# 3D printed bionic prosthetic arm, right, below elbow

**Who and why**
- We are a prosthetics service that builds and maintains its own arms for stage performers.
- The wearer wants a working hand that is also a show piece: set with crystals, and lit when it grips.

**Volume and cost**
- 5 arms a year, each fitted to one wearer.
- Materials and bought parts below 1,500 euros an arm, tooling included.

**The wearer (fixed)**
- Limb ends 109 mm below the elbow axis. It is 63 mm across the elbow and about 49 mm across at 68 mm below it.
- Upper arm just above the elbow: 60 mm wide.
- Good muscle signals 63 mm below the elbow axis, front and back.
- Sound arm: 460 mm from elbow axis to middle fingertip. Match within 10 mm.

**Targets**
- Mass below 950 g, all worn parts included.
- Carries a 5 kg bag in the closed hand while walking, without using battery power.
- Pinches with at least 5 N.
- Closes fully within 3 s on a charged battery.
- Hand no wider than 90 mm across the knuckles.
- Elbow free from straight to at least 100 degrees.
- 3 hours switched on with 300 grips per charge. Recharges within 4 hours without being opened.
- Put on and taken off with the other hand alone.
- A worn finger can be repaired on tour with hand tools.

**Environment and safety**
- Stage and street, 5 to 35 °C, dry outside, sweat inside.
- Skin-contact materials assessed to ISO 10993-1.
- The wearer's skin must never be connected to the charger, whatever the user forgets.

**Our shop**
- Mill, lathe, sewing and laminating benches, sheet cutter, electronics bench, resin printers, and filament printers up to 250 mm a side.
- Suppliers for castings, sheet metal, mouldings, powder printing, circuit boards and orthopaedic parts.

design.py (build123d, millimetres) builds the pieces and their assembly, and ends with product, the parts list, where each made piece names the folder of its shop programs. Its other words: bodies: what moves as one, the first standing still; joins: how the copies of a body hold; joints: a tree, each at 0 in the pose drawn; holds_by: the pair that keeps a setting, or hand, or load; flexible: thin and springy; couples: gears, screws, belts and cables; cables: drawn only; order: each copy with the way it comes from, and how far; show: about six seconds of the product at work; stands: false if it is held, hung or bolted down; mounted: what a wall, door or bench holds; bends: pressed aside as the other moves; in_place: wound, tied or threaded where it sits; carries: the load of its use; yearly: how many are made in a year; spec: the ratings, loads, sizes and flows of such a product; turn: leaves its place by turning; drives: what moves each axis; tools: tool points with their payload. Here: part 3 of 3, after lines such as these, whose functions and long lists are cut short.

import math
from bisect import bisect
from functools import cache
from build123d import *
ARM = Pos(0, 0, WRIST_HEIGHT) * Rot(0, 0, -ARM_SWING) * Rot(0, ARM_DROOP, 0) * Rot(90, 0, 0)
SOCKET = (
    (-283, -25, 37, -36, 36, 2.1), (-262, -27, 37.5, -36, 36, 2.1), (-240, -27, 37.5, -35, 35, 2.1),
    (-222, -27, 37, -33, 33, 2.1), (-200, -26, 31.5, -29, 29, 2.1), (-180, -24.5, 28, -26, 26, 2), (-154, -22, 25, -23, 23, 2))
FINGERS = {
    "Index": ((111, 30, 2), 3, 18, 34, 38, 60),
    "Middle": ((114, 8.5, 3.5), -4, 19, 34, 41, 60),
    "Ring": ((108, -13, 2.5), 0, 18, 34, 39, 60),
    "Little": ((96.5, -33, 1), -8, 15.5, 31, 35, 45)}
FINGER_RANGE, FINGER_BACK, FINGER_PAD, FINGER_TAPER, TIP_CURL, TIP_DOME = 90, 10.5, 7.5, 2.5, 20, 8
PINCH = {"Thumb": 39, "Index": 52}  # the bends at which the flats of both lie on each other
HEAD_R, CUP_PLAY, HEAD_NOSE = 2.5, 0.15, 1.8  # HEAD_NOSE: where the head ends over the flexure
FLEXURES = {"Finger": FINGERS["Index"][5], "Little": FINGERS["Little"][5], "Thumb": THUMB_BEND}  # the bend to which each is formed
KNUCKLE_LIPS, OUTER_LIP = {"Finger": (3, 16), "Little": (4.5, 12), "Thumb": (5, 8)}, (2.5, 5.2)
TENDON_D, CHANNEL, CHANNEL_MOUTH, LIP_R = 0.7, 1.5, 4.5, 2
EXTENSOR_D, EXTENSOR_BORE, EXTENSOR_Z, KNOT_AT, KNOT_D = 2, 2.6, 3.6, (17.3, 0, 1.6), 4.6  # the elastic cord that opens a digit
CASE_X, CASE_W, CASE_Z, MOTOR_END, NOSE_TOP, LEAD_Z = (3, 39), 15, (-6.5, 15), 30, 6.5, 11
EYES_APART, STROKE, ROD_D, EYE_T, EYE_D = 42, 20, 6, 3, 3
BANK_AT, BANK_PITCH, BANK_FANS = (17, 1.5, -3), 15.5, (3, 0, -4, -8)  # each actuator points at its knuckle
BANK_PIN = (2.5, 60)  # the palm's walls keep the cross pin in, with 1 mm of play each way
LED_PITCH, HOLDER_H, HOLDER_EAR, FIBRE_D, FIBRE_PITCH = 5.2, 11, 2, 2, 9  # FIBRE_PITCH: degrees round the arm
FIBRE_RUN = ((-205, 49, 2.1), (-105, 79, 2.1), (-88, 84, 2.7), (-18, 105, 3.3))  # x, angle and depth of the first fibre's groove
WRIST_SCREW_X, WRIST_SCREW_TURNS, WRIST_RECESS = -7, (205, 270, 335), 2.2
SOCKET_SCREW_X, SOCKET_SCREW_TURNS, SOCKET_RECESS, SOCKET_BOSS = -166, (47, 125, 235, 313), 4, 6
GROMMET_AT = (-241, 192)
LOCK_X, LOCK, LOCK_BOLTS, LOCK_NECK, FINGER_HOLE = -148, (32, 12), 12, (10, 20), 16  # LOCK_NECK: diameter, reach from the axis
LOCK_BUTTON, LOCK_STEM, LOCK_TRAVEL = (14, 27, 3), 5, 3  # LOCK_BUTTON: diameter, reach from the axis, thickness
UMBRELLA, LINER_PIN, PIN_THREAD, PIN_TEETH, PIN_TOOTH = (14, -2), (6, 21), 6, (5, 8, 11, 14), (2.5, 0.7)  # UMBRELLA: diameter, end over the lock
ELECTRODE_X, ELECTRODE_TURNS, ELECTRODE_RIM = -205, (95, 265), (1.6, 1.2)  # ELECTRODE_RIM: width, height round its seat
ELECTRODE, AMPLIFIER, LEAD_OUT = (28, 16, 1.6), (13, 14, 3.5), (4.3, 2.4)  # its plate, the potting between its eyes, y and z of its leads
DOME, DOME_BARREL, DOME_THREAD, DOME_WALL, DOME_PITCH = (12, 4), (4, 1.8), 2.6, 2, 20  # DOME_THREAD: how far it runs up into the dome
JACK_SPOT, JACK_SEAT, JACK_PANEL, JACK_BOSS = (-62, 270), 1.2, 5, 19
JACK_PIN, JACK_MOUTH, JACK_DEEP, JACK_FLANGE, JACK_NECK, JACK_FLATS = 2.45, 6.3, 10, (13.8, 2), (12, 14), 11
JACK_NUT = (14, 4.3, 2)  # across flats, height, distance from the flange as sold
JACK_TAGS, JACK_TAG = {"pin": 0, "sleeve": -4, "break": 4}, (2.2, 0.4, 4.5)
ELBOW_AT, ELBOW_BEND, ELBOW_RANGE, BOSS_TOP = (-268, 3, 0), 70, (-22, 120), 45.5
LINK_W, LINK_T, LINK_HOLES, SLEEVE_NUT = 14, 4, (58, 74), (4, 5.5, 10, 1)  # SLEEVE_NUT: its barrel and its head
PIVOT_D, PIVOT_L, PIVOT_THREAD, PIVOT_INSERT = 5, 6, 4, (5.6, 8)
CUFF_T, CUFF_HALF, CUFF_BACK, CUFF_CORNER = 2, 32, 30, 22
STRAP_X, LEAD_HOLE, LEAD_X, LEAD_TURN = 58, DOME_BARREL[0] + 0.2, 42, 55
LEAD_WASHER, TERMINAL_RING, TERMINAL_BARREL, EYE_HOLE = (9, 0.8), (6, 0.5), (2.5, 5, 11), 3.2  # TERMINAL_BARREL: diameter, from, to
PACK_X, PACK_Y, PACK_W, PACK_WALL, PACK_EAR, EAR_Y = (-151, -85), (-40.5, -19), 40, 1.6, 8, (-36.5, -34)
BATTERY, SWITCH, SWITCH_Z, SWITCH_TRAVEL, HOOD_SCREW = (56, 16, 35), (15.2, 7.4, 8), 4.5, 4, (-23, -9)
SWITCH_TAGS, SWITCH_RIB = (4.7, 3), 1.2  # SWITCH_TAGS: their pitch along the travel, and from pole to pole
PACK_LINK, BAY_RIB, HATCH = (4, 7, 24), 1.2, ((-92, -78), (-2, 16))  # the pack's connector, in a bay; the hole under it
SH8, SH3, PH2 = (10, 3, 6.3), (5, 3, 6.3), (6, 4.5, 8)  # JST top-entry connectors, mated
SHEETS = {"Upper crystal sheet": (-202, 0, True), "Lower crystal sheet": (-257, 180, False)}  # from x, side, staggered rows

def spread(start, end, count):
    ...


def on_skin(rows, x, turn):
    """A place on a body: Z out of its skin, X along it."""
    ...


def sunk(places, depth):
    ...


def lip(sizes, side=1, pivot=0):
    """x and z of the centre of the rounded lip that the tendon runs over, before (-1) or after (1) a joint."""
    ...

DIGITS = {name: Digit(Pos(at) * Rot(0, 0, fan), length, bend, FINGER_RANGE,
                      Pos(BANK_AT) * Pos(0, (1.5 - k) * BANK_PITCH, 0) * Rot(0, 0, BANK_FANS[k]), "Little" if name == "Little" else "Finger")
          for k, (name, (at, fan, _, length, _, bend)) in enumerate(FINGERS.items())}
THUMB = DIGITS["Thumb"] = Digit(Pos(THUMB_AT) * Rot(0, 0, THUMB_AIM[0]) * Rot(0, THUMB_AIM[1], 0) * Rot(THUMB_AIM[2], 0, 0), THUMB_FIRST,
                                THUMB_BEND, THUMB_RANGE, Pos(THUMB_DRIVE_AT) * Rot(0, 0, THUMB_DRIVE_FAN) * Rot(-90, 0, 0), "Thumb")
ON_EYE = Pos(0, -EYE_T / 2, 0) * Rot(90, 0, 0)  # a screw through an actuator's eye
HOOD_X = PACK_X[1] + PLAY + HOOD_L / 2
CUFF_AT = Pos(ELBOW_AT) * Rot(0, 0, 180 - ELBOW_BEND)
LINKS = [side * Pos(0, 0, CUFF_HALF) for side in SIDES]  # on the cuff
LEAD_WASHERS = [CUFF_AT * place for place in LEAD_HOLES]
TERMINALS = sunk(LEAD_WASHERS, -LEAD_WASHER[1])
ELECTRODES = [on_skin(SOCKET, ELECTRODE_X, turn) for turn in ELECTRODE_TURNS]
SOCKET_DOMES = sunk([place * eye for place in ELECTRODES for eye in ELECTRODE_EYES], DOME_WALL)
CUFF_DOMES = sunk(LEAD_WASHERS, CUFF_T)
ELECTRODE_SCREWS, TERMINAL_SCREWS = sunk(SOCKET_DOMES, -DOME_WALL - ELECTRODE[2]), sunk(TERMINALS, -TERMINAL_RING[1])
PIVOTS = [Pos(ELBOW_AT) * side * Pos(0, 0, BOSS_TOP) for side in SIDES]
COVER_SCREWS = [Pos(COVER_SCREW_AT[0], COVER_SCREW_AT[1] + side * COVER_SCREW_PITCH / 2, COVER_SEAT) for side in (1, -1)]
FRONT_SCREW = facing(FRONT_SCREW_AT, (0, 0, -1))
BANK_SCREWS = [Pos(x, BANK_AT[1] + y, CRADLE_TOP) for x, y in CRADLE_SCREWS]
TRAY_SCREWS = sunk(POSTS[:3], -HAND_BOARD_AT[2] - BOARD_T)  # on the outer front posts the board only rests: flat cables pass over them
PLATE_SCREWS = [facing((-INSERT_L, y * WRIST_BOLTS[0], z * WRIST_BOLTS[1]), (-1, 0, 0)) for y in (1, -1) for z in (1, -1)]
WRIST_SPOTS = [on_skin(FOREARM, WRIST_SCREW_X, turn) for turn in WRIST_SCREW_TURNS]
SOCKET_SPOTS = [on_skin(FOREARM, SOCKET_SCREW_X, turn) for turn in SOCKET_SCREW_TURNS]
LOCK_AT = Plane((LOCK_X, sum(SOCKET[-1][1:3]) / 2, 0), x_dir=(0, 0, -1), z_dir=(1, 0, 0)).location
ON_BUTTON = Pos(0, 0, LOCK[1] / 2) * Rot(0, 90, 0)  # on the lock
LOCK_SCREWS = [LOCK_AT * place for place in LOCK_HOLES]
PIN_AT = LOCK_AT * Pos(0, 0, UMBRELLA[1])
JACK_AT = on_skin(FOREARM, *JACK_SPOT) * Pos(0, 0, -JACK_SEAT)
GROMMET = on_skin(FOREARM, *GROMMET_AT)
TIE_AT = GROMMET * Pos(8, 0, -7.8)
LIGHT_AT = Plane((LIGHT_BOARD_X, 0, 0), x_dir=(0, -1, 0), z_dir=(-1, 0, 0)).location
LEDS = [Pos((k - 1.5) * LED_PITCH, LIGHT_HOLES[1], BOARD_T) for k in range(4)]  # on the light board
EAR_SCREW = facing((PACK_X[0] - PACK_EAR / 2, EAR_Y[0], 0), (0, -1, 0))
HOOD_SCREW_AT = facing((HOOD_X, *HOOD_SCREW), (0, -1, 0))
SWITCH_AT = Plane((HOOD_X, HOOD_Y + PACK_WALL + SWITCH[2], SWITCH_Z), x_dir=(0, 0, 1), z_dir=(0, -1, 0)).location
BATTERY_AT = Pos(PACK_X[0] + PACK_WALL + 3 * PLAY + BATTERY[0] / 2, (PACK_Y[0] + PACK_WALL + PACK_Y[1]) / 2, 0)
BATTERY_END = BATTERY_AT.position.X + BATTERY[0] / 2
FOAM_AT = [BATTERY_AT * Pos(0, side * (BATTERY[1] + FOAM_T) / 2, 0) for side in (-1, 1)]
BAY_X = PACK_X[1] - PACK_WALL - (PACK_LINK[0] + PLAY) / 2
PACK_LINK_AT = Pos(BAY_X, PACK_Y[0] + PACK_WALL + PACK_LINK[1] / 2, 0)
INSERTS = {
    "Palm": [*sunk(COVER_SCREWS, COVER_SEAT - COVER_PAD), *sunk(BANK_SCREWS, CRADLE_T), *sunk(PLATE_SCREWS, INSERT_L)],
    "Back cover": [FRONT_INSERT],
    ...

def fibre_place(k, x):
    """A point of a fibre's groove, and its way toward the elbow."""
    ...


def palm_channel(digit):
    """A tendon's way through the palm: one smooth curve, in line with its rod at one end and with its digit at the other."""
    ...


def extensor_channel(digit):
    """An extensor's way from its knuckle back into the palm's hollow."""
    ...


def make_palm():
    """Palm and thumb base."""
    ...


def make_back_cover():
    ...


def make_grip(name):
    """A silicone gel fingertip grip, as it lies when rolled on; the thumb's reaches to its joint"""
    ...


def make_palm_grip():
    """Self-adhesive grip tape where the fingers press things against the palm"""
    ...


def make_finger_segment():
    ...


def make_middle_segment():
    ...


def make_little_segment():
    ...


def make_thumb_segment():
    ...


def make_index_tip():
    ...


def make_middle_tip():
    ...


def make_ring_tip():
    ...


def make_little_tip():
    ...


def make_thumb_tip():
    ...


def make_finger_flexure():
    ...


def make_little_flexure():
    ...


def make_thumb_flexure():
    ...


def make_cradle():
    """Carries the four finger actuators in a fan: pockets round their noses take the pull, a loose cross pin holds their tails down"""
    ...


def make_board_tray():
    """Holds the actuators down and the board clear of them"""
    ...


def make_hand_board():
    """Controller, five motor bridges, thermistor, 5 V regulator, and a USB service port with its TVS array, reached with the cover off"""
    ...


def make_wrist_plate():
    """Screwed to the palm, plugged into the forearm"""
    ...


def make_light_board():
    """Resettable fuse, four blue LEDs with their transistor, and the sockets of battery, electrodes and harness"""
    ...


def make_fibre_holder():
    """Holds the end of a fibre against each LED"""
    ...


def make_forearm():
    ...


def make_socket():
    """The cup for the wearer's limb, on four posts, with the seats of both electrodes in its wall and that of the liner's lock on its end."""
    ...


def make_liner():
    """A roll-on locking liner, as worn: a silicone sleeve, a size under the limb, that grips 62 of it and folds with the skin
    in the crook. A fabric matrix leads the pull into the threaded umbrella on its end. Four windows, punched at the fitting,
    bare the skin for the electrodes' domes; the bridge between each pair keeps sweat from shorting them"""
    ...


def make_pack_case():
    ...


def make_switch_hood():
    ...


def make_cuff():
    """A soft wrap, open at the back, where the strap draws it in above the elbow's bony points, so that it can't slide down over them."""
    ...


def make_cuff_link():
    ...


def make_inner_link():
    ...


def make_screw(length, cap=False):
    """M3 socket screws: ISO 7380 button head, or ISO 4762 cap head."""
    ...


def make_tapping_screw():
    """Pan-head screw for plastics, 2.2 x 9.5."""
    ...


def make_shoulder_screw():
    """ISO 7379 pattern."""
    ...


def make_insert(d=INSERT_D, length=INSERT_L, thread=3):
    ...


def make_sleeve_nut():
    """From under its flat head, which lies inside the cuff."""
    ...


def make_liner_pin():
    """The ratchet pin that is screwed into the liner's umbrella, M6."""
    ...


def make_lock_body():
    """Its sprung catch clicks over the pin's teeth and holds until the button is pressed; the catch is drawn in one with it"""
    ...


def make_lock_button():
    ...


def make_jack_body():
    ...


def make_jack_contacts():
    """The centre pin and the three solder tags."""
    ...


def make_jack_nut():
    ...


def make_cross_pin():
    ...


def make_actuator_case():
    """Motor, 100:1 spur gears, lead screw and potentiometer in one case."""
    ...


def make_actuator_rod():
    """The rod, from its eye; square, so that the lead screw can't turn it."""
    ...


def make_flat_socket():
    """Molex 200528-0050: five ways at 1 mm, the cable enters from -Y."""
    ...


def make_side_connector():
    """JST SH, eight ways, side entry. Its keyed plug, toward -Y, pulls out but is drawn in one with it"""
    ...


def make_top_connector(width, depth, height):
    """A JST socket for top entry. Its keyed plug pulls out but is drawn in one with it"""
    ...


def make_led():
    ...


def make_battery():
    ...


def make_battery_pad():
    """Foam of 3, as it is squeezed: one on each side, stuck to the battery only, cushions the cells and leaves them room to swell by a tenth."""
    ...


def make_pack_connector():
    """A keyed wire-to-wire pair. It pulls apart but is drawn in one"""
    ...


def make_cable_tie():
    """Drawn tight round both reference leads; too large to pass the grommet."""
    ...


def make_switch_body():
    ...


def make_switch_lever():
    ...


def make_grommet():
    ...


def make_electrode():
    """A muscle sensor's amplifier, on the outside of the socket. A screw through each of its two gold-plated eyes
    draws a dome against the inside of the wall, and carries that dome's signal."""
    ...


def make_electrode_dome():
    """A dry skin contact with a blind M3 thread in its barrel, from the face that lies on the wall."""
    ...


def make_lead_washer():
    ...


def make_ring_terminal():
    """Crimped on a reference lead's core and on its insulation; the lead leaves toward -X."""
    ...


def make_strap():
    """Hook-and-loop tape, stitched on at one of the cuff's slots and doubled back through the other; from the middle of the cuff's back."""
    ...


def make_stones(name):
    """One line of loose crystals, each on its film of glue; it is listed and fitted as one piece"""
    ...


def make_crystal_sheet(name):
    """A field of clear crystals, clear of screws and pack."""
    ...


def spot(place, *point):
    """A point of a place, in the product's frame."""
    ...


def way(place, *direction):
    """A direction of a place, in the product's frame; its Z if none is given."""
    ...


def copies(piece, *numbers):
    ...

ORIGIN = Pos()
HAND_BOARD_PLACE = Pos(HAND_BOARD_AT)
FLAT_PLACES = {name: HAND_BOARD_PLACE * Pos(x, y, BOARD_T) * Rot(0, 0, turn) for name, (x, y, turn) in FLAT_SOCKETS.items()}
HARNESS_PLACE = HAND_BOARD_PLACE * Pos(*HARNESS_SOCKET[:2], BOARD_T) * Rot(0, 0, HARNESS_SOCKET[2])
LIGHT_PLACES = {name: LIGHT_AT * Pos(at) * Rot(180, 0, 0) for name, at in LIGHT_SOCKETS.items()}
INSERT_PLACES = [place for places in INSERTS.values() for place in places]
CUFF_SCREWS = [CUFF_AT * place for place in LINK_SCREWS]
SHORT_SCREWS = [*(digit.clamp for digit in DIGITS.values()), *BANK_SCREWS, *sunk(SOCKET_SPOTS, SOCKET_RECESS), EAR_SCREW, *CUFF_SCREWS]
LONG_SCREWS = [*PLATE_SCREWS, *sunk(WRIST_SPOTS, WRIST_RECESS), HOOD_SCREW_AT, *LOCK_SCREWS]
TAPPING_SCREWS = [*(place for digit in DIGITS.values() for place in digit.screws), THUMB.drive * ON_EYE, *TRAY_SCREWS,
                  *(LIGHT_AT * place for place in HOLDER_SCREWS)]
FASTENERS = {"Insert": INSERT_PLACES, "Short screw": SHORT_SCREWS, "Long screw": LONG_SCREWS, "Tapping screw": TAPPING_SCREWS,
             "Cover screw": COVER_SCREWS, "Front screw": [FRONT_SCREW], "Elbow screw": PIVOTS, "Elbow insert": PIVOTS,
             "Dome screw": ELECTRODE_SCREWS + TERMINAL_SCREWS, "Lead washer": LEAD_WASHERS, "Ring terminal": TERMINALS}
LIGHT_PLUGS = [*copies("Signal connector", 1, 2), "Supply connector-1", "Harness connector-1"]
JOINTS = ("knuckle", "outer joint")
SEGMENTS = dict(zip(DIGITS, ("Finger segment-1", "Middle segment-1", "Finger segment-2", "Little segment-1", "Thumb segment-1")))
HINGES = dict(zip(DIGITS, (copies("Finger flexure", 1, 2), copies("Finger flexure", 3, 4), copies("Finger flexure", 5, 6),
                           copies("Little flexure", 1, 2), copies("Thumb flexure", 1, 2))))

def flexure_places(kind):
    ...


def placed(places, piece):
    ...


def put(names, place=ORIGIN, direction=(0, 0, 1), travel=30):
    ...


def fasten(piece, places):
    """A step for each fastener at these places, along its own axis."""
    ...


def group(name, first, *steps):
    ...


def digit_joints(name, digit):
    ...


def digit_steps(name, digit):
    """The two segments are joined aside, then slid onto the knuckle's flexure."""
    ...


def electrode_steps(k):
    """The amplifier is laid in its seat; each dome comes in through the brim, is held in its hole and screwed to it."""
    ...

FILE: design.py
def reference_steps(k):
    """The terminal is crimped on once its lead is through the grommet."""
    return [put(f"Electrode dome-{len(SOCKET_DOMES) + k + 1}", CUFF_DOMES[k], (0, 0, -1), 12), *fasten("Lead washer", [LEAD_WASHERS[k]]),
            *fasten("Ring terminal", [TERMINALS[k]]), *fasten("Dome screw", [TERMINAL_SCREWS[k]])]


def actuator(n):
    return [f"Actuator case-{n}", f"Actuator rod-{n}"]


def cable(d, finish, *points):
    """points: (body, place, point) or (body, place, point, direction)."""
    return {"d": d, "finish": finish,
            "through": [[on, spot(place, *point), *(way(place, *v) for v in heading)] for on, place, point, *heading in points]}


def in_arm(point, heading):
    return "forearm", ORIGIN, tuple(point), tuple(heading)


def tendon(name, digit):
    """A doubled line through the rod's eye, with both ends at the tip: a new one is spliced to the old and drawn through from there."""
    path, ahead = palm_channel(digit), (1, 0, 0)

    def over(on, place, lips, side):
        """Round a lip: where the tendon lies in its channel, and where it runs straight across the joint."""
        x, z = lip(lips, side)
        return [(on, place * Pos(x, 0, z) * Rot(0, -side * turn, 0), (side * run, 0, LIP_R + TENDON_D / 2 + 0.1), ahead)
                for turn, run in ((0, 1), (digit.bend / 2, -1))][::-side]

    return cable(TENDON_D, "#7a5a28 plastic", (f"{name} rod", digit.rod, (ROD_D / 2 - 0.5, 0, 0), ahead),
                 *(in_arm(path @ share, path % share) for share in (0.2, 0.6)), *over("forearm", digit.knuckle, digit.lips, -1),
                 *over(f"{name} segment", digit.segment, digit.lips, 1), *over(f"{name} segment", digit.middle, OUTER_LIP, -1),
                 *over(f"{name} tip", digit.tip, OUTER_LIP, 1), (f"{name} tip", digit.clamp, (-2.8, 0, TENDON_D / 2), (1, 0, -0.4)))


def extensor(name, digit):
    """Shock cord over the heads of both joints, knotted inside the palm and in the tip. Its free length is 5/8 of that in a straight
    digit, where it pulls with 8 N: 28 N mm at each joint, against 15 for weight, flexure and friction. It is retied when it slackens."""
    path, ahead, height = extensor_channel(digit), (1, 0, 0), HEAD_R + EXTENSOR_D / 2
    route = [in_arm(path @ share, -(path % share)) for share in (1, 0.75, 0.5, 0.3)]
    for before, place, after in (("forearm", digit.knuckle, f"{name} segment"), (f"{name} segment", digit.middle, f"{name} tip")):
        route += [(before, place, (0, 0, height), ahead), (after, place * Rot(0, digit.bend, 0), (1, 0, height), ahead)]
    return cable(EXTENSOR_D, "#a8864a plastic", *route, (f"{name} tip", digit.tip, (KNOT_AT[0], 0, height), ahead))


def flat_cable(name, digit):
    """An actuator's own tail, 60 long. The fingers' turn back over the board's front edge; the two in the middle, whose sockets
    are nearest, first lie in a fold over their actuators' noses."""
    ahead, back, up = (1, 0, 0), (-1, 0, 0), (0, 0, 1)
    if name == "Thumb":
        route = [in_arm((40, 30, -15.5), (0, 1, 0.2)), in_arm((38, 36, -7), up), in_arm((35, 34.5, 8), (0, -0.2, 1))]
    elif name in ("Middle", "Ring"):
        fold = (((33, 0, 8.5), (1, 0, -0.8)), ((39, 0, 7.3), ahead), ((44, 0, 9), up), ((39, 0, 10.7), back), ((33.5, 0, 12.4), up),
                ((38, 0, 14.1), ahead), ((52, 0, 14.5), ahead), ((56, 0, 17.3), up))
        route = [("forearm", digit.drive, *point) for point in fold]
    else:
        y, inward = FLAT_PLACES[name].position.Y, -1 if name == "Index" else 1
        route = [("forearm", digit.drive, (47, inward, LEAD_Z + 1), (1, 0.25 * inward, 0.1)), in_arm((76.5, y - 3.5 * inward, 13), (0, 0.3 * inward, 1)),
                 in_arm((68, y - inward, 17.8), (-1, 0.2 * inward, 0)), in_arm((58.5, y, 18.3), back)]
    return cable(0.4, "#c8822a plastic", ("forearm", digit.drive, (MOTOR_END, 0, LEAD_Z), ahead), *route,
                 ("forearm", FLAT_PLACES[name], (0, -4, 0.9), (0, 1, 0)))


def fibre(k, led):
    return cable(FIBRE_D, "#7fb8ff plastic", *(("forearm", LIGHT_AT * led, (0, 0, z), (0, 0, 1)) for z in (5.4, HOLDER_H)),
                 *(in_arm(*fibre_place(k, x)) for x in spread(FIBRE_RUN[2][0], FIBRE_RUN[0][0] + 3, 7)))


def from_light_board(socket, height, side=0.0):
    """A lead's way out of its plug, round the light board's edge and toward the elbow."""
    place = LIGHT_PLACES[socket]
    return [("forearm", place, (side, 0, height), (0, 0, 1)), ("forearm", place, (side, 4.5, height + 4.5), (0, 1, 0)),
            *(("forearm", place, (side, 9, z), (0, 0, -1)) for z in (height, -8))]


def past_jack(y, heading):
    return in_arm((JACK_SPOT[0], y, -14), (heading, 0, 0))


def electrode_lead(k, socket, finish, bight):
    """Supply and signal, all inside the shell: from the light board, in a bight that lets its plug be drawn out of the wrist,
    past the lock and between the socket's posts to the amplifier."""
    out, back = 1 - 2 * k, (-1, 0, 0)
    return cable(1.4, finish, *from_light_board(socket, SH3[2]), past_jack(-12 * out, -1), *(in_arm(*point) for point in bight),
                 in_arm((LOCK_X + LOCK[1] / 2, -9, out * 20), back), in_arm((SOCKET_SCREW_X, -7, out * 25), (-1, 0.1, out * 0.2)),
                 *(("forearm", ELECTRODES[k], (x, -out * LEAD_OUT[0], LEAD_OUT[1]), back) for x in (ELECTRODE[0] / 2 + 3, AMPLIFIER[0] / 2)))


def reference_lead(k, finish, loop):
    """From an amplifier round the socket to the grommet, and in a slack loop under the elbow to its reference dome,
    which the cuff presses on the skin just above the elbow, away from both muscles."""
    side, out = 0.9 - 1.8 * k, 1 - 2 * k
    return cable(1.4, finish, ("forearm", ELECTRODES[k], (0, -out * AMPLIFIER[1] / 2, LEAD_OUT[1]), (0, -out, 0)),
                 *(("forearm", on_skin(SOCKET, ELECTRODE_X, turn), (0, 0, 4), (0, -out, 0))
                   for turn in (ELECTRODE_TURNS[k] + out * 30, GROMMET_AT[1] - out * 25)),
                 in_arm((-219, -30, side - 7), (-1, 0, 0)), ("forearm", TIE_AT, (0, side, 0), (-1, 0, 0)),
                 ("forearm", GROMMET, (0, side, -1), (0, 0, 1)), ("forearm", GROMMET, (0, side, 3), (0, 0, 1)),
                 *(in_arm(*point) for point in loop), ("cuff", TERMINALS[k], (-TERMINAL_BARREL[2], 0, TERMINAL_BARREL[0] / 2), (1, 0, 0)))


def from_pack_link(end, pole):
    """A lead's way out of one end of the pack's connector, and up out of its bay."""
    z = end * PACK_LINK[2] / 2
    return [("forearm", PACK_LINK_AT, (0.6 * pole, 1.2 * pole, z), (0, 0, end)), ("forearm", PACK_LINK_AT, (0.6 * pole, 5, z + 4 * end), (0, 1, 0))]


def battery_lead(finish, pole):
    return cable(1, finish, *from_pack_link(-1, pole), in_arm((BAY_X, pole - 25, -11), (0, 0, 1)), in_arm((BATTERY_END, pole - 25, -5), (-1, 0, 0)))


def through_hatch(pole):
    return [*from_pack_link(1, pole), in_arm((BAY_X + 0.6 * pole, PACK_Y[1] + 2, HATCH[1][1] - 3), (0, 1, -0.2))]


def backward(points):
    return [(on, place, point, tuple(-v for v in heading)) for on, place, point, heading in points[::-1]]


def from_switch(tag, pole):
    """A lead's way from a pole's common tag (0), or from the one for on (1) or off (-1), and through the hatch."""
    return [("forearm", SWITCH_AT, (SWITCH_TAGS[0] * tag, y * pole, z), (0, 0, -1)) for y, z in ((SWITCH_TAGS[1] / 2, -3.2), (0.6, -13))]


def from_jack(tag):
    return [("forearm", JACK_AT, (0, JACK_TAGS[tag], -JACK_NECK[1] - JACK_TAG[2] - z), (0, 0, -1)) for z in (0, 2)]


def service_loop(z):
    """Slack that lets pack and switch be lifted out of their well."""
    return [in_arm((-108, -4, z), (-1, 0, 0)), in_arm((-118, 5, z), (0, 1, 0)), in_arm((-108, 14, z), (1, 0, -0.2))]


def to_supply_plug(pole):
    return backward(from_light_board("battery", PH2[2], pole))


def switched_leads(finish, pole, jack_tag):
    """One pole's three leads: from the pack to the switch, and from there to the arm (on) and to the charging socket (off)."""
    return [cable(1, finish, *through_hatch(pole), in_arm((BAY_X - 1 + pole, 3 - pole, 12), (0, 1, 0)),
                  in_arm((HOOD_X - 5, 9 - pole, 10), (1, 0, -0.5)), *backward(from_switch(0, pole))),
            cable(1, finish, *from_switch(1, pole), *service_loop(8 + pole), past_jack(-14.6 - 0.6 * pole, 1), *to_supply_plug(pole)),
            cable(1, finish, *from_switch(-1, pole), *service_loop(3 + pole), *backward(from_jack(jack_tag)))]


def grip(**shares):
    return {f"{name} rod": shares.get(name, 0) * digit.travel - digit.drawn_in for name, digit in DIGITS.items()}


if __name__ == "__main__":
    assembly = Compound(children=[
        ARM * make_forearm(),  # Forearm-1
        ARM * make_socket(),  # Socket-1
        ARM * make_liner(),  # Liner-1
        ARM * PIN_AT * make_liner_pin(),  # Liner pin-1
        ARM * LOCK_AT * make_lock_body(),  # Lock body-1
        ARM * LOCK_AT * ON_BUTTON * make_lock_button(),  # Lock button-1
        ARM * make_wrist_plate(),  # Wrist plate-1
        ARM * make_palm(),  # Palm-1
        ARM * make_back_cover(),  # Back cover-1
        *placed([DIGITS["Index"].segment, DIGITS["Ring"].segment], make_finger_segment()),  # Finger segment
        ARM * DIGITS["Middle"].segment * make_middle_segment(),  # Middle segment-1
        ARM * DIGITS["Little"].segment * make_little_segment(),  # Little segment-1
        ARM * THUMB.segment * make_thumb_segment(),  # Thumb segment-1
        ARM * DIGITS["Index"].tip * make_index_tip(),  # Index tip-1
        ARM * DIGITS["Middle"].tip * make_middle_tip(),  # Middle tip-1
        ARM * DIGITS["Ring"].tip * make_ring_tip(),  # Ring tip-1
        ARM * DIGITS["Little"].tip * make_little_tip(),  # Little tip-1
        ARM * THUMB.tip * make_thumb_tip(),  # Thumb tip-1
        ARM * DIGITS["Index"].tip * make_grip("Index"),  # Index grip-1
        ARM * DIGITS["Middle"].tip * make_grip("Middle"),  # Middle grip-1
        ARM * DIGITS["Ring"].tip * make_grip("Ring"),  # Ring grip-1
        ARM * DIGITS["Little"].tip * make_grip("Little"),  # Little grip-1
        ARM * DIGITS["Thumb"].tip * make_grip("Thumb"),  # Thumb grip-1
        ARM * make_palm_grip(),  # Palm grip-1
        *placed(flexure_places("Finger"), make_finger_flexure()),  # Finger flexure
        *placed(flexure_places("Little"), make_little_flexure()),  # Little flexure
        *placed(flexure_places("Thumb"), make_thumb_flexure()),  # Thumb flexure
        ARM * make_cradle(),  # Cradle-1
        ARM * Pos(BANK_AT) * Rot(90, 0, 0) * Pos(0, 0, 0.5 - BANK_PIN[1] / 2) * make_cross_pin(),  # Cross pin-1
        *placed([digit.drive for digit in DIGITS.values()], make_actuator_case()),  # Actuator case
        *placed([digit.rod for digit in DIGITS.values()], make_actuator_rod()),  # Actuator rod
        ARM * make_board_tray(),  # Board tray-1
        ARM * HAND_BOARD_PLACE * make_hand_board(),  # Hand board-1
        *placed(FLAT_PLACES.values(), make_flat_socket()),  # Actuator socket
        ARM * HARNESS_PLACE * make_side_connector(),  # Hand connector-1
        ARM * LIGHT_AT * make_light_board(),  # Light board-1
        ARM * LIGHT_PLACES["harness"] * make_top_connector(*SH8),  # Harness connector-1
        ARM * LIGHT_PLACES["battery"] * make_top_connector(*PH2),  # Supply connector-1
        *placed([LIGHT_PLACES["open"], LIGHT_PLACES["close"]], make_top_connector(*SH3)),  # Signal connector
        *placed([LIGHT_AT * led for led in LEDS], make_led()),  # LED
        ARM * LIGHT_AT * make_fibre_holder(),  # Fibre holder-1
        ARM * make_pack_case(),  # Pack case-1
        ARM * BATTERY_AT * make_battery(),  # Battery-1
        *placed(FOAM_AT, make_battery_pad()),  # Battery pad
        ARM * PACK_LINK_AT * make_pack_connector(),  # Pack connector-1
        ARM * make_switch_hood(),  # Switch hood-1
        ARM * SWITCH_AT * make_switch_body(),  # Switch body-1
        ARM * SWITCH_AT * make_switch_lever(),  # Switch lever-1
        ARM * JACK_AT * make_jack_body(),  # Charging socket-1
        ARM * JACK_AT * make_jack_contacts(),  # Charging contacts-1
        ARM * JACK_AT * Pos(0, 0, JACK_NUT[2] - JACK_PANEL) * make_jack_nut(),  # Charging socket nut-1
        ARM * GROMMET * make_grommet(),  # Grommet-1
        ARM * TIE_AT * make_cable_tie(),  # Cable tie-1
        ARM * CUFF_AT * make_cuff(),  # Cuff-1

        ARM * CUFF_AT * LINKS[0] * make_cuff_link(),  # Cuff link-1
        ARM * CUFF_AT * LINKS[1] * make_inner_link(),  # Inner link-1
        *placed(sunk(CUFF_SCREWS, LINK_T + CUFF_T), make_sleeve_nut()),  # Sleeve nut
        *placed(ELECTRODES, make_electrode()),  # Electrode
        *placed(SOCKET_DOMES + CUFF_DOMES, make_electrode_dome()),  # Electrode dome
        *placed(FASTENERS["Dome screw"], make_screw(5)),  # Dome screw
        *placed(LEAD_WASHERS, make_lead_washer()),  # Lead washer
        *placed(TERMINALS, make_ring_terminal()),  # Ring terminal
        ARM * CUFF_AT * Pos(STRAP_X, CUFF_BACK, 0) * make_strap(),  # Strap-1
        *placed(PIVOTS, make_shoulder_screw()),  # Elbow screw
        *placed(PIVOTS, make_insert(*PIVOT_INSERT, PIVOT_THREAD)),  # Elbow insert
        *placed(INSERT_PLACES, make_insert()),  # Insert
        *placed(COVER_SCREWS, make_screw(6, cap=True)),  # Cover screw
        ARM * FRONT_SCREW * make_screw(16, cap=True),  # Front screw-1
        *placed(SHORT_SCREWS, make_screw(6)),  # Short screw
        *placed(LONG_SCREWS, make_screw(8)),  # Long screw
        *placed(TAPPING_SCREWS, make_tapping_screw()),  # Tapping screw
        ARM * make_stones("Upper red line"),  # Upper red line-1
        ARM * make_stones("Middle red line"),  # Middle red line-1
        ARM * make_stones("Lower red line"),  # Lower red line-1
        ARM * make_stones("Red hand loop"),  # Red hand loop-1
        ARM * make_stones("Clear hand edging"),  # Clear hand edging-1
        ARM * make_crystal_sheet("Upper crystal sheet"),  # Upper crystal sheet-1
        ARM * make_crystal_sheet("Lower crystal sheet"),  # Lower crystal sheet-1
    ])

IVORY, RED, CLEAR = "#ece3cf plastic", "#c00e18 plastic", "silver"
ACTUATOR = "micro linear actuator PQ12-100-12-P, 12 V 2.5 W, lead screw, 50 N, 10 mm/s, stroke 20, with potentiometer"
SLIDE_SWITCH = "slide switch DPDT, break before make, 30 V 2 A, 15.2 x 7.4, 4 mm travel, lever 4"
CHARGING_SOCKET = "DC barrel socket, panel 5.5 x 2.5, M12, 24 V 5 A"
SHUTTLE_LOCK = "shuttle lock for arm liners, 32 x 12, 300 N, with sprung release button"
CUFF_SHORE, FLEX_SHORE = 90, 70
MADE = {"Forearm": ("PA12", IVORY), "Cuff": ("rubber", IVORY), **{name: ("PETG", IVORY) for name in ("Socket", "Cuff link", "Inner link")},
        **{name: ("PLA", IVORY) for name in ("Wrist plate", "Palm", "Back cover", "Finger segment", "Middle segment", "Little segment", "Thumb segment")},
        **{f"{name} tip": ("PLA", IVORY) for name in DIGITS},
        **{f"{kind} flexure": ("rubber", IVORY) for kind in FLEXURES},
        **{name: ("PETG", "#d8d8d4 plastic") for name in ("Cradle", "Board tray", "Fibre holder")},
        "Pack case": ("PETG", "#77706e plastic"), "Switch hood": ("PETG", "#1f2f7c plastic"),
        "Hand board": ("FR4", "green plastic"), "Light board": ("FR4", "green plastic")}
# Each set of crystals: colour, the piece it is glued to, the side it is laid from (y, z), grams with its glue.
CRYSTALS = {"Upper red line": (RED, "Forearm-1", (0.5, 1), 1.5), "Middle red line": (RED, "Forearm-1", (0.2, 1), 1.5),
            "Lower red line": (RED, "Forearm-1", (-0.3, 1), 1), "Red hand loop": (RED, "Back cover-1", (0, 1), 2),
            "Clear hand edging": (CLEAR, "Back cover-1", (-0.1, 1), 1),
            "Upper crystal sheet": (CLEAR, "Forearm-1", (1, 0.3), 33), "Lower crystal sheet": (CLEAR, "Forearm-1", (-1, 0), 30)}

product = {
    "name": "Printed bionic arm with crystals",
    "yearly": 5,
    "pieces": {
        **{name: {"folder": name.lower().replace(" ", "_"), "material": material, "finish": finish} for name, (material, finish) in MADE.items()},
        "Actuator case": {"bought": ACTUATOR, "material": "PA6-GF30", "finish": "black plastic", "grams": 17},
        "Actuator rod": {"bought": ACTUATOR, "material": "aluminium", "finish": "aluminium", "grams": 2},
        "Actuator socket": {"bought": "FFC connector Molex 200528-0050, 5 ways, 1 mm, 1 A", "finish": "#d9cfae plastic", "grams": 0.2},
        "Hand connector": {"bought": "connector JST SH SM08B with plug, 1 A a way", "finish": "white plastic", "grams": 0.3},
        "Harness connector": {"bought": "connector JST SH BM08B with plug, 1 A a way", "finish": "white plastic", "grams": 0.3},
        "Supply connector": {"bought": "connector JST PH B2B with plug, 2 A", "finish": "white plastic", "grams": 0.3},
        "Signal connector": {"bought": "connector JST SH BM03B with plug, 1 A", "finish": "white plastic", "grams": 0.15},
        "LED": {"bought": "blue LED, 3 mm, 3 V 20 mA", "finish": "#3d7bff plastic", "grams": 0.1},
        "Battery": {"bought": "lithium polymer battery 3S of 503450 cells, 11.1 V 1 Ah, with balancing protection board and thermistor at its end",
                    "finish": "silver", "grams": 64},
        "Battery pad": {"bought": "foam pad, soft, adhesive on one side, 50 x 30 x 3", "material": "foam", "finish": "black foam", "grams": 0.4},
        "Pack connector": {"bought": "connector JST RCY, plug and socket on leads, 3 A", "finish": "red plastic", "grams": 0.8},
        **{f"{name} grip": {"bought": f"silicone gel fingertip grip, to fit the {name.lower()} digit", "material": "silicone", "finish": IVORY,
                            "grams": 0.9 if name in FINGERS else 1.4} for name in DIGITS},
        "Palm grip": {"bought": "self-adhesive rubber grip tape, 0.8 thick", "material": "rubber", "finish": IVORY, "grams": 0.9},
        "Liner": {"bought": "roll-on silicone locking liner for the arm, 2 thick, with M6 umbrella", "material": "silicone", "finish": IVORY, "grams": 35,
                  "threads": [{"male": False, "d": LINER_PIN[0], "pitch": 1, "from": list(PIN_AT.position),
                               "to": list((PIN_AT * Pos(0, 0, -PIN_THREAD)).position)}]},
        "Liner pin": {"bought": "ratchet pin for a locking liner, M6 x 21, stainless", "material": "stainless steel", "finish": "stainless steel",
                      "grams": 5, "threads": [{"male": True, "d": LINER_PIN[0], "pitch": 1, "from": [0, 0, 0], "to": [0, 0, -PIN_THREAD]}]},
        "Lock body": {"bought": SHUTTLE_LOCK, "material": "pom", "finish": "black plastic", "grams": 15},
        "Lock button": {"bought": SHUTTLE_LOCK, "material": "pom", "finish": IVORY, "grams": 1},
        "Charging socket": {"bought": CHARGING_SOCKET, "material": "pa6, glass-filled", "finish": "black plastic", "grams": 2,
                            "threads": [{"male": True, "d": JACK_NECK[0], "pitch": 1, "from": [0, 0, -JACK_NECK[1]], "to": [0, 0, 0]}]},
        "Charging contacts": {"bought": CHARGING_SOCKET, "material": "brass, nickel-plated", "finish": "nickel", "grams": 0.55},
        "Charging socket nut": {"bought": CHARGING_SOCKET, "material": "brass, nickel-plated", "finish": "nickel", "grams": 2.1,
                                "threads": [{"male": False, "d": JACK_NECK[0], "pitch": 1, "from": [0, 0, -sum(JACK_NUT[1:])],
                                             "to": [0, 0, -JACK_NUT[2]]}]},
        "Sleeve nut": {"bought": "sleeve nut M3 x 5.5, flat head 10, stainless", "material": "stainless steel", "finish": "stainless steel",
                       "grams": 0.8, "threads": [{"male": False, "d": 3, "pitch": 0.5, "from": [0, 0, SLEEVE_NUT[1]], "to": [0, 0, -SLEEVE_NUT[3]]}]},
        "Switch body": {"bought": SLIDE_SWITCH, "material": "zinc steel", "finish": "zinc steel", "grams": 2},
        "Switch lever": {"bought": SLIDE_SWITCH, "material": "pom", "finish": "#1f2f7c plastic", "grams": 0.3},
        "Grommet": {"bought": "rubber grommet for a 6 mm hole, 6 x 4, 3 mm panel", "material": "rubber", "finish": "black rubber",
                    "grams": 0.25, "flexible": True},
        "Electrode": {"bought": "EMG sensor for two screw-on domes, with potted amplifier, three-core lead and reference lead, 5 V 5 mA",
                      "finish": "dark grey plastic", "grams": 5},
        "Electrode dome": {"bought": "EMG dome contact 12 x 4, tapped M3, polished stainless 316L", "material": "stainless steel 316L",
                           "finish": "stainless steel", "grams": 2,
                           "threads": [{"male": False, "d": 3, "pitch": 0.5, "from": [0, 0, DOME_BARREL[1]], "to": [0, 0, -DOME_THREAD]}]},
        "Dome screw": {"bought": "ISO7380 M3x5", "finish": "stainless steel"},
        "Lead washer": {"bought": "large washer ISO7093 M3, 9 x 0.8, stainless", "material": "stainless steel", "finish": "stainless steel", "grams": 0.35},
        "Ring terminal": {"bought": "crimp ring terminal M3, 0.2-0.5 mm2, with insulation grip", "material": "copper, tinned", "finish": "tin", "grams": 0.3},
        "Strap": {"bought": "hook-and-loop tape, 25 wide", "material": "fabric", "finish": "white fabric", "grams": 2},
        "Elbow screw": {"bought": "shoulder screw 5 x 6, M4, 12.9, with locking patch", "material": "alloy steel 12.9", "finish": "blackened steel",
                        "grams": 3.5, "threads": [{"male": True, "d": PIVOT_THREAD, "pitch": 0.7, "from": [0, 0, -2], "to": [0, 0, -PIVOT_INSERT[1]]}]},
        "Cable tie": {"bought": "nylon cable tie, 2.5 wide", "material": "PA6", "finish": "black plastic", "grams": 0.08},
        "Elbow insert": {"bought": "brass heat-set insert M4 x 8, for a 5.6 hole", "material": "brass", "finish": "brass", "grams": 1,
                         "threads": [{"male": False, "d": PIVOT_THREAD, "pitch": 0.7, "from": [0, 0, 0], "to": [0, 0, -PIVOT_INSERT[1]]}]},
        "Cross pin": {"bought": f"ISO2338 {BANK_PIN[0]}x{BANK_PIN[1]}"}, "Insert": {"bought": "INSERT M3x4"},
        "Cover screw": {"bought": "ISO4762 M3x6", "finish": "stainless steel"}, "Front screw": {"bought": "ISO4762 M3x16", "finish": "stainless steel"},
        "Short screw": {"bought": "ISO7380 M3x6", "finish": "stainless steel"}, "Long screw": {"bought": "ISO7380 M3x8", "finish": "stainless steel"},
        "Tapping screw": {"bought": "TAPPING 2.2x9.5"},
        **{name: {"bought": f"clear crystals SS10 on a pliant backing, cut for the {name.split()[0].lower()} flank" if name in SHEETS
                  else f"loose flat-back crystals, a set for the {name.lower()}",
                  "material": "glass", "finish": colour, "grams": grams} for name, (colour, _, _, grams) in CRYSTALS.items()}},
    "bodies": {
        "forearm": [],
        "cuff": ["Cuff-1", "Strap-1", "Cuff link-1", "Inner link-1", *copies("Sleeve nut", 1, 2, 3, 4),
                 *copies("Electrode dome", 5, 6), *copies("Lead washer", 1, 2), *copies("Ring terminal", 1, 2), *copies("Dome screw", 5, 6),
                 *(step["put"][0] for step in fasten("Short screw", CUFF_SCREWS))],
        "switch lever": ["Switch lever-1"], "lock button": ["Lock button-1"],
        **{f"{name} rod": [f"Actuator rod-{n}"] for n, name in enumerate(DIGITS, 1)},
        **{f"{name} segment": [SEGMENTS[name], HINGES[name][1], *copies("Tapping screw", 4 * n - 2, 4 * n - 1)] for n, name in enumerate(DIGITS, 1)},
        **{f"{name} tip": [f"{name} tip-1", f"{name} grip-1", f"Tapping screw-{4 * n}", f"Short screw-{n}", *fasten("Insert", [digit.clamp])[0]["put"]]
           for n, (name, digit) in enumerate(DIGITS.items(), 1)}},
    "joins": [
        # The inserts are knurled and melted in, not pressed cold, and are drawn at their holes' size
        *([name, "Forearm-1", "press"] for name in copies("Elbow insert", 1, 2)),
        *([step["put"][0], f"{piece}-1", "press"] for piece, places in INSERTS.items() for step in fasten("Insert", places)),
        ["Grommet-1", "Forearm-1", "snap"], ["Strap-1", "Cuff-1", "sew"],
        ["Pack connector-1", "Pack case-1", "snap"],
        *([name, "Battery-1", "glue"] for name in copies("Battery pad", 1, 2)),
        ["Liner pin-1", "Lock body-1", "snap"],
        *([f"{name} grip-1", f"{name} tip-1", "press"] for name in DIGITS), ["Palm grip-1", "Palm-1", "glue"],
        *([name, "Hand board-1", "solder"] for name in (*copies("Actuator socket", 1, 2, 3, 4, 5), "Hand connector-1")),
        *([name, "Light board-1", "solder"] for name in (*copies("LED", 1, 2, 3, 4), *LIGHT_PLUGS)),
        *([f"{name}-1", ground, "glue"] for name, (_, ground, _, _) in CRYSTALS.items())],
    "joints": [
        {"name": "elbow", "type": "hinge", "on": "forearm", "moves": "cuff", "at": spot(CUFF_AT), "axis": way(ORIGIN, 0, 0, -1),
         "range": [end - ELBOW_BEND for end in ELBOW_RANGE], "holds_by": "hand"},  # the wearer's own elbow moves and holds it
        {"name": "main switch", "type": "slide", "on": "forearm", "moves": "switch lever", "at": spot(SWITCH_AT), "axis": way(SWITCH_AT, 1, 0, 0),
         "range": [0, SWITCH_TRAVEL], "holds_by": ["Switch body-1", "Switch lever-1"]},
        {"name": "liner release", "type": "slide", "on": "forearm", "moves": "lock button", "at": spot(LOCK_AT * ON_BUTTON, 0, 0, LOCK_NECK[1]),
         "axis": way(LOCK_AT, -1, 0, 0), "range": [0, LOCK_TRAVEL], "holds_by": ["Lock body-1", "Lock button-1"]},
        *(joint for name, digit in DIGITS.items() for joint in digit_joints(name, digit))],
    "bends": [["Liner-1", "Cuff-1"]],  # both lie on the skin, and fold with it where forearm and upper arm meet in the crook
    # One tendon crosses both joints: here they bend alike, though the knuckle leads and either goes on when the other is blocked
    "couples": [{"follows": f"{name} {joint}", "drive": f"{name} rod", "ratio": digit.reach / digit.travel, "cable": True}
                for name, digit in DIGITS.items() for joint in JOINTS],
    # Each rod gives 40 N at 6 mm/s for a fifth of the time and holds 35 N without current; the speed is that with no load
    "drives": [{"joint": f"{name} rod", "by": actuator(n), "rated": 40, "peak": 50, "speed": 10} for n, name in enumerate(DIGITS, 1)],
    # The bag hangs in the crooks of the closed fist, 23.5 from the knuckles, with the motors off. On tendon arms of 12.7 and 11,
    # and with the extensors against them, the rods hold 26 N each, and 33 N in walking at 1.3 g, before friction helps.
    # At its rod's rated force the index finger pinches with 6 N, which the thumb's rod holds with 25 N.
    "tools": [{"on": "Middle segment-1", "at": spot(DIGITS["Middle"].segment, 23.5, 0, -FINGER_PAD), "payload_kg": 5}],
    "carries": [{"on": [SEGMENTS[name] for name in FINGERS], "newtons": 49, "way": way(ORIGIN, 1, 0, 0)}],
    # Rails: 11.1 V from the battery through the main switch, which cuts all drives, and a resettable 1.5 A fuse on the light board; 1.2 A at most.
    #        5 V, 0.1 A from the hand board's regulator, for the controller, the potentiometers and the electrodes.
    # Each actuator (0.21 A stalled): a DRV8870 bridge, limited to that current, and an analogue input, by its five-way flat cable.
    # The controller cuts a motor whose potentiometer stands still for 0.3 s, and all five when its thermistor reaches 50 C.
    # Each electrode: an analogue input, by its three-core lead to the light board and on through the eight-way harness.
    # It reads between its two domes in the socket; its single reference lead goes to a third in the cuff.
    # The LEDs (26 mA): a transistor on the light board, switched through the harness when the hand closes.
    # Charging: a plug-top charger, 12.6 V 0.5 A, fills the battery in 2.5 h through the charging socket, with nothing taken apart.
    # The switch leads both of the battery's poles either to the arm (on) or to the charging socket (off):
    # wherever it stands, the electrodes are never connected to the charger.
    "cables": [
        *(tendon(name, digit) for name, digit in DIGITS.items()),
        *(extensor(name, digit) for name, digit in DIGITS.items()),
        *(flat_cable(name, digit) for name, digit in DIGITS.items()),
        *(fibre(k, led) for k, led in enumerate(LEDS)),
        # The harness lies in a turn behind the wrist plate, so that the hand comes far enough out to unplug it.
        cable(2.2, "grey plastic", ("forearm", LIGHT_PLACES["harness"], (0, 0, SH8[2]), (0, 0, 1)), in_arm((-22.5, 9, 1), (0.1, 1, -0.2)),
              in_arm((-22, 17, 7.5), (0, 0, 1)), in_arm((-21.5, 0, 15), (0, -1, 0)), in_arm((-21, -17, 7.5), (0, 0, -1)),
              in_arm((-21, -9, 0), (0, 1, 0)), in_arm((-13, 0, 0), (1, 0, 0)), in_arm((0, 0, 0), (1, 0, 0)),
              in_arm((9, 0.5, 4.2), (1, 0, 1.6)), ("forearm", HARNESS_PLACE, (0, -4.6, 1.5), (0, 1, 0))),
        battery_lead("red plastic", -1), battery_lead("black plastic", 1),
        *switched_leads("red plastic", -1, "pin"), *switched_leads("black plastic", 1, "sleeve"),
        electrode_lead(0, "open", "#3a3036 plastic", [((-78, -9, -16), (-1, 0, 0)), ((-91, -9, -14), (-1, 0, 0)), ((-100, 0, -14), (0, 1, 0)),
                                                      ((-109, 9, -14), (-1, 0, 0)), ((-118, 0, -14), (0, -1, 0)), ((-127, -10, 0), (0, 0, 1))]),
        electrode_lead(1, "close", "#b9a3a8 plastic", [((-78, 13, -17), (-1, 0, 0)), ((-88, 2, -19), (0, -1, 0)), ((-98, -9, -19), (-1, 0, 0)),
                                                       ((-108, 2, -20), (0, 1, 0)), ((-118, 13, -20), (-1, 0, 0)), ((-128, 2, -21), (0, -1, 0))]),
        reference_lead(0, "#3a3036 plastic", [((-240, -62, -10), (0.3, -1, 0)), ((-218, -95, -12), (0.7, -1, 0)),
                                              ((-201, -123, -14), (0.1, -1, -0.5)), ((-206, -129, -21), (-1, 0, -0.7)),
                                              ((-218, -113, -24), (-0.5, 1, 0)),
                                              ((-244, -62, -22), (-0.4, 1, 0)), ((-292, -12, 12), (-0.5, 1, 0.6))]),
        reference_lead(1, "#b9a3a8 plastic", [((-240, -62, -14), (0.2, -1, 0)), ((-236, -90, -26), (0, -1, -0.2)),
                                              ((-256, -128, -30), (-1, 0, 0)), ((-296, -12, -36), (-0.1, 1, 0))])],
    "order": [
        {"put": ["Forearm-1"]}, *fasten("Insert", INSERTS["Forearm"]), *fasten("Elbow insert", PIVOTS),
        put("Grommet-1", GROMMET, travel=12),
        group("battery", "Battery-1", put("Battery pad-1", direction=(0, -1, 0)), put("Battery pad-2", direction=(0, 1, 0))),
        group("pack", "Pack case-1", *(put(name, direction=(0, 1, 0)) for name in ("Pack connector-1", "@battery"))),
        put("@pack", EAR_SCREW), *fasten("Short screw", [EAR_SCREW]),
        group("hood", "Switch hood-1", put(["Switch body-1", "Switch lever-1"], direction=(0, 1, 0))), put("@hood", EAR_SCREW),
        *fasten("Long screw", [HOOD_SCREW_AT]),
        # The charging socket's leads are drawn out through its nut and hole and soldered on; a spanner reaches the nut through the wrist.
        put(["Charging socket-1", "Charging contacts-1"], JACK_AT),
        {"put": ["Charging socket nut-1"], "path": [[16 * v for v in way(JACK_AT, 0, 0, -1)], [80 * v for v in way(ORIGIN, 1, 0, 0)]]},
        # The fibres are glued into their holder and pushed up their grooves; the board follows them in through the wrist.
        group("light board", "Light board-1", put(copies("LED", 1, 2, 3, 4), LIGHT_AT, travel=12),
              put(LIGHT_PLUGS, LIGHT_AT, (0, 0, -1), 12), put("Fibre holder-1", LIGHT_AT)),
        put("@light board", direction=(1, 0, 0), travel=55), *fasten("Tapping screw", TAPPING_SCREWS[-2:]),
        {"put": ["Cable tie-1"], "in_place": "tied"},  # the reference leads are drawn out through the grommet as the socket goes in
        # The electrodes' three-core leads drop through the shell ahead of the socket, and are plugged in at the open wrist.
        group("socket", "Socket-1", *fasten("Insert", INSERTS["Socket"]), put(["Lock body-1", "Lock button-1"], LOCK_AT),
              *fasten("Long screw", LOCK_SCREWS), *(step for k in range(len(ELECTRODES)) for step in electrode_steps(k))),
        put("@socket", direction=(-1, 0, 0), travel=160), *fasten("Short screw", sunk(SOCKET_SPOTS, SOCKET_RECESS)),
        group("liner", "Liner-1", put("Liner pin-1", PIN_AT)), put("@liner", direction=(-1, 0, 0), travel=160),
        group("cuff", "Cuff-1", *(put(f"Sleeve nut-{n}", place, (0, 0, -1), 12) for n, place in enumerate(CUFF_SCREWS, 1)),
              {"put": ["Strap-1"], "in_place": "threaded"}, put("Cuff link-1", PIVOTS[0]), put("Inner link-1", PIVOTS[1]),
              *fasten("Short screw", CUFF_SCREWS)),
        put("@cuff", CUFF_AT, (1, 0, 0), 40), *fasten("Elbow screw", PIVOTS),
        *(step for k in range(len(ELECTRODES)) for step in reference_steps(k)),
        group("hand", "Palm-1", *fasten("Insert", INSERTS["Palm"]), put("Palm grip-1", direction=(0, 0, -1), travel=10),
              *(step for name, digit in DIGITS.items() for step in digit_steps(name, digit)),
              group("wrist", "Wrist plate-1", *fasten("Insert", INSERTS["Wrist plate"])), put("@wrist", direction=(-1, 0, 0)),
              *fasten("Long screw", PLATE_SCREWS),
              {"put": actuator(5), "turn": {"at": spot(THUMB.rod), "axis": way(THUMB.rod), "angle": 18},
               "path": [[10 * v for v in way(THUMB.rod, -1, -0.325, 0)], [45 * v for v in way(ORIGIN)]]},
              *fasten("Tapping screw", [THUMB.drive * ON_EYE]),
              group("bank", "Cradle-1", *(put(actuator(n)) for n in (1, 2, 3, 4)), put("Cross pin-1", direction=(0, 1, 0), travel=65)),
              put("@bank", travel=45), *fasten("Short screw", BANK_SCREWS),
              *(put(f"{name} grip-1", digit.tip, (1, 0, -0.2 * (name in FINGERS)), 36) for name, digit in DIGITS.items()),
              put("Board tray-1"),
              group("hand board", "Hand board-1", put([*copies("Actuator socket", 1, 2, 3, 4, 5), "Hand connector-1"], travel=10)),
              put("@hand board"), *fasten("Tapping screw", TRAY_SCREWS)),
        put("@hand", direction=(1, 0, 0), travel=50), *fasten("Long screw", sunk(WRIST_SPOTS, WRIST_RECESS)),
        group("cover", "Back cover-1", *fasten("Insert", INSERTS["Back cover"])), put("@cover"),
        *fasten("Cover screw", COVER_SCREWS), *fasten("Front screw", [FRONT_SCREW]),
        *(put(f"{name}-1", direction=(0, *side)) for name, (_, _, side, _) in CRYSTALS.items())],
    "show": [{"move": {**grip(), "elbow": -50}, "seconds": 1.3},  # reach, open
             {"move": grip(**{name: bend / DIGITS[name].reach for name, bend in PINCH.items()}), "seconds": 1.2},  # pinch
             {"move": {**grip(Middle=0.95, Ring=0.95, Little=0.95), "elbow": 15}, "seconds": 1.9},  # point
             {"move": {**grip(Index=0.95, Middle=0.95, Ring=0.95, Little=0.95, Thumb=0.62), "elbow": 0}, "seconds": 1.9},  # fist
             {"light": True, "seconds": 0.5}],
    "spec": {"grams": 840, "volts": 11.1},
    "stands": False, "mounted": ["Socket-1"]}  # worn on the wearer's limb
